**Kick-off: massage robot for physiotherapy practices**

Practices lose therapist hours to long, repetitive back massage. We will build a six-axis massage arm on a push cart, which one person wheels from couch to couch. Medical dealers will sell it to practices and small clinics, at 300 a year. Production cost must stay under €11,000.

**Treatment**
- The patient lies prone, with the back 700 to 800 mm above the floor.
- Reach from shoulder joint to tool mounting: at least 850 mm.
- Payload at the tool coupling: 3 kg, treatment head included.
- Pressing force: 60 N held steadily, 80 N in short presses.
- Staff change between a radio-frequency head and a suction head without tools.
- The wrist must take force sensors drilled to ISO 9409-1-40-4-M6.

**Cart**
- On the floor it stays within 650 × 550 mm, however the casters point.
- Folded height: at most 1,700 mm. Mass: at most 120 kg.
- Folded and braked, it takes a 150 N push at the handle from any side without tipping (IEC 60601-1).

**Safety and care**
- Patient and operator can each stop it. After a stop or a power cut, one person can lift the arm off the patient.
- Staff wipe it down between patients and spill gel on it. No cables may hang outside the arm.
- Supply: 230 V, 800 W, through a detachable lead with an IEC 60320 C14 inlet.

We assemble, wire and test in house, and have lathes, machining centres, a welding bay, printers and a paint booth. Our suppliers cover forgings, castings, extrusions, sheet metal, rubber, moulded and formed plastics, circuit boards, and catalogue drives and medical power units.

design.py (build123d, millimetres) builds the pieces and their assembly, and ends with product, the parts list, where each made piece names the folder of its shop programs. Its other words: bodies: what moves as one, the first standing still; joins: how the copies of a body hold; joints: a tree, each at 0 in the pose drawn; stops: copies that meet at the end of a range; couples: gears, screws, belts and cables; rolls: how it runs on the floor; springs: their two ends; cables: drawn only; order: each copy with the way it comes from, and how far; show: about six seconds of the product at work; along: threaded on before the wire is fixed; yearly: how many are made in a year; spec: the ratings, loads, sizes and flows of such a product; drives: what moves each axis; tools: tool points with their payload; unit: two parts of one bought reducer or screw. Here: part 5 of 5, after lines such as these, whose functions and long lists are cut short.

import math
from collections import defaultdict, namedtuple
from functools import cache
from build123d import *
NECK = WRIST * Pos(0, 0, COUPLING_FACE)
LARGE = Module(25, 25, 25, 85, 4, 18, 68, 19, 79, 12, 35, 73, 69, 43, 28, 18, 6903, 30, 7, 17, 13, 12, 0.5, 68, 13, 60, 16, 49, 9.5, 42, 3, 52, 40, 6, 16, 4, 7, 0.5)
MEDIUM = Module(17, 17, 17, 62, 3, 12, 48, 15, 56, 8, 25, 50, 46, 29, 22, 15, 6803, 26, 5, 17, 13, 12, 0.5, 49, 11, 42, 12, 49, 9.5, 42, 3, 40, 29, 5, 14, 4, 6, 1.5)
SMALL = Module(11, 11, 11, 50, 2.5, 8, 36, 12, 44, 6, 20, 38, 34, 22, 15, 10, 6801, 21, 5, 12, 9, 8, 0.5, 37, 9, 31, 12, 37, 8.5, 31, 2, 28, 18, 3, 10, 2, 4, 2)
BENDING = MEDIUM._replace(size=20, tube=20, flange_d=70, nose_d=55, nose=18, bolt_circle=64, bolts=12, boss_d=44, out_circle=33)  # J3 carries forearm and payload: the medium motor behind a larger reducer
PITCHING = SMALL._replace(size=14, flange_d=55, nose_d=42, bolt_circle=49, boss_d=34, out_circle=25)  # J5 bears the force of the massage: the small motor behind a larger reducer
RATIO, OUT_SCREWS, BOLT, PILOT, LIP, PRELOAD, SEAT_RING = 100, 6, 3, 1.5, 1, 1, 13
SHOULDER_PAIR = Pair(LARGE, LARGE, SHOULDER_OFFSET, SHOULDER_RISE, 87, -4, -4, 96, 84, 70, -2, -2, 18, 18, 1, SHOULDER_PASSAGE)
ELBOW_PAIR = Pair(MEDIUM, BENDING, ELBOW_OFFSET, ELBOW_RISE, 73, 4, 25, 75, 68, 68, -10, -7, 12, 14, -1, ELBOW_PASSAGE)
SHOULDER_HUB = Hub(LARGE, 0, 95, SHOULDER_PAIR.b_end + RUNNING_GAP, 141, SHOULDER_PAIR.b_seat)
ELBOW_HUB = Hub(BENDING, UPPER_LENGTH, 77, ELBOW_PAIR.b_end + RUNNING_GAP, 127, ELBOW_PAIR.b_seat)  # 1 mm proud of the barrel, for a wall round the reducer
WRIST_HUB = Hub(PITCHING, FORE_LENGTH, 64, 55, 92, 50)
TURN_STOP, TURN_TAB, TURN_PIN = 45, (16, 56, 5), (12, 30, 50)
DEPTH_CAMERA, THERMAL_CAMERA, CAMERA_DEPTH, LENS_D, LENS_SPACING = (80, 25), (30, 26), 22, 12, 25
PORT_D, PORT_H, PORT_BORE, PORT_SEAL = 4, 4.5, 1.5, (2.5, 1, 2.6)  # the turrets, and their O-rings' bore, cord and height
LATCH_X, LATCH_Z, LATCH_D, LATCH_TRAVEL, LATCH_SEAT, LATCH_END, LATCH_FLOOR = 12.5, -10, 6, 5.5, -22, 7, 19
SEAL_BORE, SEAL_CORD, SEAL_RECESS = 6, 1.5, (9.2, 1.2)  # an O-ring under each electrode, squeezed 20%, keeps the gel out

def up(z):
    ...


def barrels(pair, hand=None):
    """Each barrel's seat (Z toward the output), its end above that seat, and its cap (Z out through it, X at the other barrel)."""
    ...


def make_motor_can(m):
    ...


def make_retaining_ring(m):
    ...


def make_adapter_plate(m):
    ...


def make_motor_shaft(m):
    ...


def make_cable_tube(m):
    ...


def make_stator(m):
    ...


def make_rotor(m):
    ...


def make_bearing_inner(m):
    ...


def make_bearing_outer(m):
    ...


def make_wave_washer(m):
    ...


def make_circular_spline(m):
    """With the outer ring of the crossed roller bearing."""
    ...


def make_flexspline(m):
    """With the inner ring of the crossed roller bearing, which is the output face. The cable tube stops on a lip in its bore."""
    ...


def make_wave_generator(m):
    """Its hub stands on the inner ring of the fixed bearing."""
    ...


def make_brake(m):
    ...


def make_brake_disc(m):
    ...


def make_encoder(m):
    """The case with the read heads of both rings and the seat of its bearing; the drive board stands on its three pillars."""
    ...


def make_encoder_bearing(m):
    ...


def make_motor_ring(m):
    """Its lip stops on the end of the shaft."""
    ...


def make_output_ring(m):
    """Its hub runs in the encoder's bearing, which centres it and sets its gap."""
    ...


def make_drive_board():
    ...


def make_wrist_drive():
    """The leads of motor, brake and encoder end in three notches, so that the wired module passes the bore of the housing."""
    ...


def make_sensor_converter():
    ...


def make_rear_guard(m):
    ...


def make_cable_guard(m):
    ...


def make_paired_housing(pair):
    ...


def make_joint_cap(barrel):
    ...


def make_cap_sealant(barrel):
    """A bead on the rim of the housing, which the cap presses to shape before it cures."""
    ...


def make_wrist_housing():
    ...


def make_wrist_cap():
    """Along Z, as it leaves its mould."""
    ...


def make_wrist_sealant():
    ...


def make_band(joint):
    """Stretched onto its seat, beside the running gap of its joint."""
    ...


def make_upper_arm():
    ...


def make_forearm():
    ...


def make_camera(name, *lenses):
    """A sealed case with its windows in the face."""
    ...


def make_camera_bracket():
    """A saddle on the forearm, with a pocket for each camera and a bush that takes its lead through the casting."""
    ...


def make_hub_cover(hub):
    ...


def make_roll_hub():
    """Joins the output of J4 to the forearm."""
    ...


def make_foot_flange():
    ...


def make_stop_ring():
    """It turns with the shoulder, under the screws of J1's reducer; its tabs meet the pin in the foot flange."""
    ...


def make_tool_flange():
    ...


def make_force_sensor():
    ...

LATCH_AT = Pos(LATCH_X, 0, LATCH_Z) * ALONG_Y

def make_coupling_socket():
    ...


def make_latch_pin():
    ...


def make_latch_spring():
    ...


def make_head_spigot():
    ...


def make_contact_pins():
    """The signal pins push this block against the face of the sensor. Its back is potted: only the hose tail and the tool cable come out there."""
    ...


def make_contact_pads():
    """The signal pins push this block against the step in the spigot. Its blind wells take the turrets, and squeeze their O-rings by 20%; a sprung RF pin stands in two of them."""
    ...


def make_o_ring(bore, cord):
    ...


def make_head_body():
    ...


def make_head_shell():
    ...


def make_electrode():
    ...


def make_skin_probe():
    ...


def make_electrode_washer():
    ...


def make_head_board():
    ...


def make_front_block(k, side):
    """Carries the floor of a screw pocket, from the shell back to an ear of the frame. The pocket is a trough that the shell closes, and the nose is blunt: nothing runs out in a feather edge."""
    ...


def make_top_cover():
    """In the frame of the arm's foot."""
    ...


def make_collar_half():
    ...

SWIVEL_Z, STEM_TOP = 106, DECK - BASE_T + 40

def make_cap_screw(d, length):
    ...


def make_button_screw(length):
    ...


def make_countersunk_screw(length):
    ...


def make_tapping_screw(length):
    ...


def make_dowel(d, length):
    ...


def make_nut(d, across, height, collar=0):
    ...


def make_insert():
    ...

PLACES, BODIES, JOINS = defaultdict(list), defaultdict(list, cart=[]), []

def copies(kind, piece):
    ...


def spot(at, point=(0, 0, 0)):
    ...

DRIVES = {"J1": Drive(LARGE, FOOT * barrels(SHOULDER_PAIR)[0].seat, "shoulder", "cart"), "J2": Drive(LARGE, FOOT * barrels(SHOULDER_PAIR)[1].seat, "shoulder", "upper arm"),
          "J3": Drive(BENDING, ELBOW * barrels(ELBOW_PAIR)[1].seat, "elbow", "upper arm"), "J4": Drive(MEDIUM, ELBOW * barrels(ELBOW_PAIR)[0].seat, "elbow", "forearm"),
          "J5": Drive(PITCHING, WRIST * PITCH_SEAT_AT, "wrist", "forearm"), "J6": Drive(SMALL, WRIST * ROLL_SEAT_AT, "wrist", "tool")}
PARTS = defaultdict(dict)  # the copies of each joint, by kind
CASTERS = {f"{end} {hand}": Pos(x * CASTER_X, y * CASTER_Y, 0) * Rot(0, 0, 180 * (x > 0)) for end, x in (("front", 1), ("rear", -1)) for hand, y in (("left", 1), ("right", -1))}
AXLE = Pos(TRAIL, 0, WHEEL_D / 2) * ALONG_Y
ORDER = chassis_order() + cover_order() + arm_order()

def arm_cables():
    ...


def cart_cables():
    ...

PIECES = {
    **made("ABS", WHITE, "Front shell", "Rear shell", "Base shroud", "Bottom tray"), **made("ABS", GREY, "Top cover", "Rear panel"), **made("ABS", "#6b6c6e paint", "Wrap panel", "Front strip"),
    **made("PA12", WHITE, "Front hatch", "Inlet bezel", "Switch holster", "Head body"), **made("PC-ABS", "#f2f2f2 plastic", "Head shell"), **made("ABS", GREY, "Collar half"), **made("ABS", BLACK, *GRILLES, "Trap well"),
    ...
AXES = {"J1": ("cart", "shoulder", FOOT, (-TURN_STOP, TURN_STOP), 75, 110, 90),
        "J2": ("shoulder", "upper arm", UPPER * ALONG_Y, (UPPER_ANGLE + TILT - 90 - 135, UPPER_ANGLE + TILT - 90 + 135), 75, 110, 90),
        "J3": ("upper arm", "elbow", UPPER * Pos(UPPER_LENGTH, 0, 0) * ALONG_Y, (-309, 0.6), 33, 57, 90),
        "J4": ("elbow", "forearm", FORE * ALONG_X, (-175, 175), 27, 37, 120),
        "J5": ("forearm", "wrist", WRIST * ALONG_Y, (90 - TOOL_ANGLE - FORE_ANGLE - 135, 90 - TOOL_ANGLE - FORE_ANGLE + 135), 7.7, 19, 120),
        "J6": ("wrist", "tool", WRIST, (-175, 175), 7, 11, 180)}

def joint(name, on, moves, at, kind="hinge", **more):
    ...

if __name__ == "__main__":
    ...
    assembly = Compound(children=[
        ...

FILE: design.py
        *copies("Front block 2 right", make_front_block(1, -1)),  # Front block 2 right
        *copies("Front block 3 left", make_front_block(2, 1)),  # Front block 3 left
        *copies("Front block 3 right", make_front_block(2, -1)),  # Front block 3 right
        *copies("Front block 4 left", make_front_block(3, 1)),  # Front block 4 left
        *copies("Front block 4 right", make_front_block(3, -1)),  # Front block 4 right
        *copies("Front block 5 left", make_front_block(4, 1)),  # Front block 5 left
        *copies("Front block 5 right", make_front_block(4, -1)),  # Front block 5 right
        *copies("Front block 6 left", make_front_block(5, 1)),  # Front block 6 left
        *copies("Front block 6 right", make_front_block(5, -1)),  # Front block 6 right
        *copies("Top cover", make_top_cover()),  # Top cover
        *copies("Shoulder housing", make_paired_housing(SHOULDER_PAIR)),  # Shoulder housing

        *copies("Elbow housing", make_paired_housing(ELBOW_PAIR)),  # Elbow housing
        *copies("Wrist housing", make_wrist_housing()),  # Wrist housing
        *copies("Upper arm", make_upper_arm()),  # Upper arm
        *copies("Forearm", make_forearm()),  # Forearm
        *copies("Foot flange", make_foot_flange()),  # Foot flange
        *copies("Stop ring", make_stop_ring()),  # Stop ring
        *copies("Roll hub", make_roll_hub()),  # Roll hub
        *copies("Tool flange", make_tool_flange()),  # Tool flange
        *copies("Motor can 25", make_motor_can(LARGE)),  # Motor can 25
        *copies("Motor shaft 25", make_motor_shaft(LARGE)),  # Motor shaft 25
        *copies("Bearing inner ring 25", make_bearing_inner(LARGE)),  # Bearing inner ring 25
        *copies("Bearing outer ring 25", make_bearing_outer(LARGE)),  # Bearing outer ring 25
        *copies("Rotor 25", make_rotor(LARGE)),  # Rotor 25
        *copies("Wave washer 25", make_wave_washer(LARGE)),  # Wave washer 25
        *copies("Retaining ring 25", make_retaining_ring(LARGE)),  # Retaining ring 25
        *copies("Stator 25", make_stator(LARGE)),  # Stator 25
        *copies("Adapter plate 25", make_adapter_plate(LARGE)),  # Adapter plate 25
        *copies("Brake 25", make_brake(LARGE)),  # Brake 25
        *copies("Brake disc 25", make_brake_disc(LARGE)),  # Brake disc 25
        *copies("Cable tube 25", make_cable_tube(LARGE)),  # Cable tube 25
        *copies("Flexspline 25", make_flexspline(LARGE)),  # Flexspline 25
        *copies("Encoder 25", make_encoder(LARGE)),  # Encoder 25
        *copies("Encoder bearing 25", make_encoder_bearing(LARGE)),  # Encoder bearing 25
        *copies("Motor encoder ring 25", make_motor_ring(LARGE)),  # Motor encoder ring 25
        *copies("Output encoder ring 25", make_output_ring(LARGE)),  # Output encoder ring 25
        *copies("Drive board", make_drive_board()),  # Drive board
        *copies("Rear guard arm", make_rear_guard(LARGE)),  # Rear guard arm
        *copies("Circular spline 25", make_circular_spline(LARGE)),  # Circular spline 25
        *copies("Wave generator 25", make_wave_generator(LARGE)),  # Wave generator 25
        *copies("Cable guard 25", make_cable_guard(LARGE)),  # Cable guard 25
        *copies("Collar half", make_collar_half()),  # Collar half
        *copies("Cable guard 17", make_cable_guard(MEDIUM)),  # Cable guard 17
        *copies("Motor can 17", make_motor_can(MEDIUM)),  # Motor can 17
        *copies("Motor shaft 17", make_motor_shaft(MEDIUM)),  # Motor shaft 17
        *copies("Bearing inner ring 17", make_bearing_inner(MEDIUM)),  # Bearing inner ring 17
        *copies("Bearing outer ring 17", make_bearing_outer(MEDIUM)),  # Bearing outer ring 17
        *copies("Rotor 17", make_rotor(MEDIUM)),  # Rotor 17
        *copies("Wave washer 17", make_wave_washer(MEDIUM)),  # Wave washer 17
        *copies("Retaining ring 17", make_retaining_ring(MEDIUM)),  # Retaining ring 17
        *copies("Stator 17", make_stator(MEDIUM)),  # Stator 17
        *copies("Adapter plate 17", make_adapter_plate(MEDIUM)),  # Adapter plate 17
        *copies("Brake 17", make_brake(MEDIUM)),  # Brake 17
        *copies("Brake disc 17", make_brake_disc(MEDIUM)),  # Brake disc 17
        *copies("Cable tube 17", make_cable_tube(MEDIUM)),  # Cable tube 17
        *copies("Flexspline 17", make_flexspline(MEDIUM)),  # Flexspline 17
        *copies("Encoder 17", make_encoder(MEDIUM)),  # Encoder 17
        *copies("Encoder bearing 17", make_encoder_bearing(MEDIUM)),  # Encoder bearing 17
        *copies("Motor encoder ring 17", make_motor_ring(MEDIUM)),  # Motor encoder ring 17
        *copies("Output encoder ring 17", make_output_ring(MEDIUM)),  # Output encoder ring 17
        *copies("Circular spline 17", make_circular_spline(MEDIUM)),  # Circular spline 17
        *copies("Wave generator 17", make_wave_generator(MEDIUM)),  # Wave generator 17
        *copies("Motor can 20", make_motor_can(BENDING)),  # Motor can 20
        *copies("Adapter plate 20", make_adapter_plate(BENDING)),  # Adapter plate 20
        *copies("Cable tube 20", make_cable_tube(BENDING)),  # Cable tube 20
        *copies("Circular spline 20", make_circular_spline(BENDING)),  # Circular spline 20
        *copies("Flexspline 20", make_flexspline(BENDING)),  # Flexspline 20
        *copies("Wave generator 20", make_wave_generator(BENDING)),  # Wave generator 20
        *copies("Cable guard 11", make_cable_guard(SMALL)),  # Cable guard 11
        *copies("Band J4", make_band(4)),  # Band J4
        *copies("Band J6", make_band(6)),  # Band J6
        *copies("Band J5", make_band(5)),  # Band J5
        *copies("Motor can 14", make_motor_can(PITCHING)),  # Motor can 14
        *copies("Motor shaft 11", make_motor_shaft(SMALL)),  # Motor shaft 11
        *copies("Bearing inner ring 11", make_bearing_inner(SMALL)),  # Bearing inner ring 11
        *copies("Bearing outer ring 11", make_bearing_outer(SMALL)),  # Bearing outer ring 11
        *copies("Rotor 11", make_rotor(SMALL)),  # Rotor 11
        *copies("Wave washer 11", make_wave_washer(SMALL)),  # Wave washer 11
        *copies("Retaining ring 11", make_retaining_ring(SMALL)),  # Retaining ring 11
        *copies("Stator 11", make_stator(SMALL)),  # Stator 11
        *copies("Adapter plate 14", make_adapter_plate(PITCHING)),  # Adapter plate 14
        *copies("Brake 11", make_brake(SMALL)),  # Brake 11
        *copies("Brake disc 11", make_brake_disc(SMALL)),  # Brake disc 11
        *copies("Cable tube 11", make_cable_tube(SMALL)),  # Cable tube 11
        *copies("Flexspline 14", make_flexspline(PITCHING)),  # Flexspline 14
        *copies("Encoder 11", make_encoder(SMALL)),  # Encoder 11
        *copies("Encoder bearing 11", make_encoder_bearing(SMALL)),  # Encoder bearing 11
        *copies("Motor encoder ring 11", make_motor_ring(SMALL)),  # Motor encoder ring 11
        *copies("Output encoder ring 11", make_output_ring(SMALL)),  # Output encoder ring 11
        *copies("Wrist drive", make_wrist_drive()),  # Wrist drive
        *copies("Rear guard wrist", make_rear_guard(SMALL)),  # Rear guard wrist
        *copies("Sensor converter", make_sensor_converter()),  # Sensor converter
        *copies("Circular spline 14", make_circular_spline(PITCHING)),  # Circular spline 14
        *copies("Wave generator 14", make_wave_generator(PITCHING)),  # Wave generator 14
        *copies("Motor can 11", make_motor_can(SMALL)),  # Motor can 11
        *copies("Adapter plate 11", make_adapter_plate(SMALL)),  # Adapter plate 11
        *copies("Flexspline 11", make_flexspline(SMALL)),  # Flexspline 11
        *copies("Circular spline 11", make_circular_spline(SMALL)),  # Circular spline 11
        *copies("Wave generator 11", make_wave_generator(SMALL)),  # Wave generator 11
        *copies("Shoulder cover", make_hub_cover(SHOULDER_HUB)),  # Shoulder cover
        *copies("Elbow cover", make_hub_cover(ELBOW_HUB)),  # Elbow cover
        *copies("Wrist cover", make_hub_cover(WRIST_HUB)),  # Wrist cover
        *copies("Cap J1", make_joint_cap(barrels(SHOULDER_PAIR)[0])),  # Cap J1
        *copies("Cap J2", make_joint_cap(barrels(SHOULDER_PAIR)[1])),  # Cap J2
        *copies("Cap J4", make_joint_cap(barrels(ELBOW_PAIR)[0])),  # Cap J4
        *copies("Cap J3", make_joint_cap(barrels(ELBOW_PAIR)[1])),  # Cap J3
        *copies("Cap J5", make_wrist_cap()),  # Cap J5
        *copies("Sealant J1", make_cap_sealant(barrels(SHOULDER_PAIR)[0])),  # Sealant J1
        *copies("Sealant J2", make_cap_sealant(barrels(SHOULDER_PAIR)[1])),  # Sealant J2
        *copies("Sealant J4", make_cap_sealant(barrels(ELBOW_PAIR)[0])),  # Sealant J4
        *copies("Sealant J3", make_cap_sealant(barrels(ELBOW_PAIR)[1])),  # Sealant J3
        *copies("Sealant J5", make_wrist_sealant()),  # Sealant J5
        *copies("Camera bracket", make_camera_bracket()),  # Camera bracket
        *copies("Depth camera", make_camera("Depth camera", -LENS_SPACING, 0, LENS_SPACING)),  # Depth camera
        *copies("Thermal camera", make_camera("Thermal camera", 0)),  # Thermal camera
        *copies("Coupling socket", make_coupling_socket()),  # Coupling socket
        *copies("Head spigot", make_head_spigot()),  # Head spigot
        *copies("Head body", make_head_body()),  # Head body
        *copies("Latch pin", make_latch_pin()),  # Latch pin
        *copies("Latch spring", make_latch_spring()),  # Latch spring
        *copies("Contact pins", make_contact_pins()),  # Contact pins
        *copies("Port seal", make_o_ring(*PORT_SEAL[:2])),  # Port seal
        *copies("Head shell", make_head_shell()),  # Head shell
        *copies("Skin probe", make_skin_probe()),  # Skin probe
        *copies("Electrode seal", make_o_ring(SEAL_BORE, SEAL_CORD)),  # Electrode seal
        *copies("Electrode", make_electrode()),  # Electrode
        *copies("Head board", make_head_board()),  # Head board
        *copies("Electrode washer", make_electrode_washer()),  # Electrode washer
        *copies("Contact pads", make_contact_pads()),  # Contact pads
        *copies("Force sensor", make_force_sensor()),  # Force sensor
        *copies("Dowel 2x6", make_dowel(2, 6)),  # Dowel 2x6
        *copies("Dowel 2x14", make_dowel(2, 14)),  # Dowel 2x14
        *copies("Dowel 4x10", make_dowel(4, 10)),  # Dowel 4x10
        *copies("Dowel 6x12", make_dowel(6, 12)),  # Dowel 6x12
        *copies("Dowel 6x20", make_dowel(6, 20)),  # Dowel 6x20
        *copies("Dowel 12x30", make_dowel(12, 30)),  # Dowel 12x30
        *copies("ISO7380 M4x12", make_button_screw(12)),  # ISO7380 M4x12
        *copies("ISO10642 M3x8", make_countersunk_screw(8)),  # ISO10642 M3x8
        *copies("Insert M4x6", make_insert()),  # Insert M4x6
        *copies("Nut M12", make_nut(12, 18, 10.8)),  # Nut M12
        *copies("Screw M2x12", make_cap_screw(2, 12)),  # Screw M2x12
        *copies("Screw M2x16", make_cap_screw(2, 16)),  # Screw M2x16
        *copies("Screw M3x6", make_cap_screw(3, 6)),  # Screw M3x6
        *copies("Screw M3x8", make_cap_screw(3, 8)),  # Screw M3x8
        *copies("Screw M3x10", make_cap_screw(3, 10)),  # Screw M3x10
        *copies("Screw M3x12", make_cap_screw(3, 12)),  # Screw M3x12
        *copies("Screw M3x16", make_cap_screw(3, 16)),  # Screw M3x16
        *copies("Screw M3x20", make_cap_screw(3, 20)),  # Screw M3x20
        *copies("Screw M3x25", make_cap_screw(3, 25)),  # Screw M3x25
        *copies("Screw M3x35", make_cap_screw(3, 35)),  # Screw M3x35
        *copies("Screw M3x40", make_cap_screw(3, 40)),  # Screw M3x40
        *copies("Screw M4x8", make_cap_screw(4, 8)),  # Screw M4x8
        *copies("Screw M4x10", make_cap_screw(4, 10)),  # Screw M4x10
        *copies("Screw M4x14", make_cap_screw(4, 14)),  # Screw M4x14
        *copies("Screw M4x16", make_cap_screw(4, 16)),  # Screw M4x16
        *copies("Screw M4x20", make_cap_screw(4, 20)),  # Screw M4x20
        *copies("Screw M4x30", make_cap_screw(4, 30)),  # Screw M4x30
        *copies("Screw M4x35", make_cap_screw(4, 35)),  # Screw M4x35
        *copies("Screw M5x12", make_cap_screw(5, 12)),  # Screw M5x12
        *copies("Screw M5x14", make_cap_screw(5, 14)),  # Screw M5x14
        *copies("Screw M6x16", make_cap_screw(6, 16)),  # Screw M6x16
        *copies("Screw M8x25", make_cap_screw(8, 25)),  # Screw M8x25
        *copies("Screw M8x80", make_cap_screw(8, 80)),  # Screw M8x80
        *copies("Screw M10x25", make_cap_screw(10, 25)),  # Screw M10x25
        *copies("Screw M10x65", make_cap_screw(10, 65)),  # Screw M10x65
        *copies("Screw M10x90", make_cap_screw(10, 90)),  # Screw M10x90
        *copies("TAPPING 2.9x9.5", make_tapping_screw(9.5)),  # TAPPING 2.9x9.5
    ])

SHOW = [(0, 103, -128, -90, 0, 0, 1.5), (0, 97, -45, 0, 73, 0, 1), (0, 110, -47, 0, 63, 0, 0.4), (25, 117, -57, 79, 43, -34, 0.7), (27, 123, -70, 109, 28, -32, 0.4), (0, 116, -61, 0, 71, 0, 1),
        (-25, 117, -57, -79, 43, 34, 0.7), (-27, 123, -70, -109, 28, 32, 0.4), (0, 97, -45, 0, 73, 0, 1), (0, 0, 0, 0, 0, 0, 1.5)]

product = {
    "name": "Physiotherapy massage robot",
    "yearly": 300,
    "pieces": PIECES,
    "bodies": dict(BODIES),
    "joins": JOINS,
    "joints": [*(joint(name, on, moves, at, range=list(span)) for name, (on, moves, at, span, *_) in AXES.items()),
               *(joint(f"{name} rotor", drive.carrier, f"{name} rotor", Pos(drive.at.position) * Rot(AXES[name][2].orientation)) for name, drive in DRIVES.items()),
               joint("latch", "tool", "latch", NECK * LATCH_AT, "slide", range=[0, LATCH_TRAVEL]),
               joint("head release", "tool", "head", NECK, "slide", range=[0, 30], comes_out=True, after={"latch": LATCH_TRAVEL}, holds_by=["Latch pin-1", "Head spigot-1"]),
               *(joint(f"{name} swivel", "cart", f"{name} swivel", at * up(SWIVEL_Z)) for name, at in CASTERS.items()),
               *(joint(f"{name} wheel", f"{name} swivel", f"{name} wheel", at * AXLE) for name, at in CASTERS.items())],
    "stops": [*({"joint": "J1", "at": angle, "between": ["Stop ring-1", f"Dowel {TURN_PIN[0]}x{TURN_PIN[1]}-1"]} for angle in (TURN_STOP, -TURN_STOP)),
              {"joint": "latch", "at": 0, "between": ["Latch pin-1", "Dowel 2x14-1"]}, {"joint": "latch", "at": LATCH_TRAVEL, "between": ["Latch pin-1", "Coupling socket-1"]}],
    "springs": [{"copy": "Latch spring-1", "from": ["latch", spot(NECK * LATCH_AT * up(LATCH_END))], "to": ["tool", spot(NECK * LATCH_AT * up(LATCH_FLOOR))]}],
    "couples": [{"follows": f"{name} rotor", "drive": name, "ratio": -RATIO if drive.carrier == AXES[name][0] else RATIO, "between": PARTS[name]["Wave generator"] + PARTS[name]["Flexspline"], "unit": True}
                for name, drive in DRIVES.items()],
    "drives": [{"joint": name, "by": PARTS[name]["Stator"] + PARTS[name]["Rotor"], "rated": rated, "peak": peak, "speed": speed, "brake": True} for name, (*_, rated, peak, speed) in AXES.items()],
    "tools": [{"on": "Coupling socket-1", "at": spot(NECK), "payload_kg": 3}],
    "rolls": {"along": [1, 0, 0], "wheels": [[f"{name} wheel", f"Caster tyre-{k + 1}"] for k, name in enumerate(CASTERS)]},
    # Supply rails, and what hangs on them:
    # 230 V 4 A: inlet (switch, two fuses, filter) > isolating transformer, with the inrush limiter in its primary lead > arm supply and auxiliary supply.
    # Earth: inlet > a stud of its own on the base plate, which carries the inlet's bracket and both supplies; a second lead bonds the frame.
    # 48 V 12.5 A: arm supply > safety board > drive bus (two AWG 20 cores and two contacts each way, each plus core fused at 7.5 A) > drive boards J1 to J4 > a 3 A fuse on the board of J4 > wrist drives J5 and J6.
    # All six axes at rated torque and full speed take 11.5 A, which warms the bus by 4.3 W a metre, about 20 K; J2 at its peak takes 5.1 A. The shunt regulator on the bus takes the braking energy.
    # The controller slows all axes together before the bus takes more than 9 A, so that the inlet stays under 800 W.
    # 24 V 0.1 A: wrist bus > sensor converter on the drive of J6 > force sensor, which so never sees the 52 V of braking.
    # Enable, 48 V 0.8 A, fused at 1.5 A: safety board > first contact of the safety relay > a core of its own in the bus > the six brakes, and the gates and logic of the six drives.
    # 24 V 8 A, fused at 10 A: auxiliary supply > safety board > controller, computer and safety relay; fans, LED bar, LED strip and the charger of the release battery (1 A);
    # behind the relay's second contact the RF generator (5 A) and the vacuum pump (1 A).
    # The drive bus also carries CAN; the controller and the force sensor terminate its two ends. Control leads run from the controller to RF generator and pump.
    # Each motor, brake and encoder has its own lead to the drive of its joint. At J1 to J4 they are drawn straight to the board, and the brake's runs round its edge to the plug
    # 5 V 0.6 A: the computer's USB ports > micro-coaxial leads through J1 to J4 > depth camera and thermal camera. The computer talks to the controller by Ethernet.
    # Stop: each of the relay's two channels runs through one contact of the stop button, one of the patient's hand switch and one safety output of the controller. When any opens, the relay cuts enable, RF and vacuum,
    # and its third contact switches the arm supply off. A motor that runs on charges only the bus, never the enable rail: the gates are dead and the brakes close. No contact switches the bus or its capacitors.
    # The relay checks its own contacts, and closes again only when the power button is pressed and let go. That button's other contact signals to the controller.
    # Release, 48 V 0.8 A: release battery > release button, while it is held > a diode on the safety board > enable. After a stop or a power cut the bus is dead, so no motor can drive:
    # a drive that wakes on a dead bus opens its brake and damps its motor, and the operator lifts the arm off the patient with the other hand.
    # The tool cable (an RF pair insulated for 1.5 kV, 5 V, and the skin's temperature and the head's type) runs from the RF generator to the contact pins, and from the contact pads to the head board.
    # That board reads the four skin probes and reports the hottest, or full scale if one is open or shorted. The controller lets the generator run only while the head presses on the skin and moves over it.
    # The hose, 3 x 2, runs from the pump to the liquid trap behind the hatch, and on to the air port of the coupling: it serves the cupping head, and the RF head blanks it.
    # A hose 8 x 6 drains the trap's well through base plate and tray to the floor.
    # All leads are threaded through the tubes with their contacts crimped on, and these are then latched into their keyed housings.
    # Tool cable, camera leads and hose are drawn in one length; they have a coupling and a loop of slack under each cap, so that a joint comes off alone
    "cables": arm_cables() + cart_cables(),
    "order": ORDER,
    "show": [{"light": True, "seconds": 0.2},
             *({"move": dict(zip(AXES, pose)), "seconds": seconds} for *pose, seconds in SHOW)],
    "spec": {"grams": 100000,
             "volts": 230, "watts": 800},
}
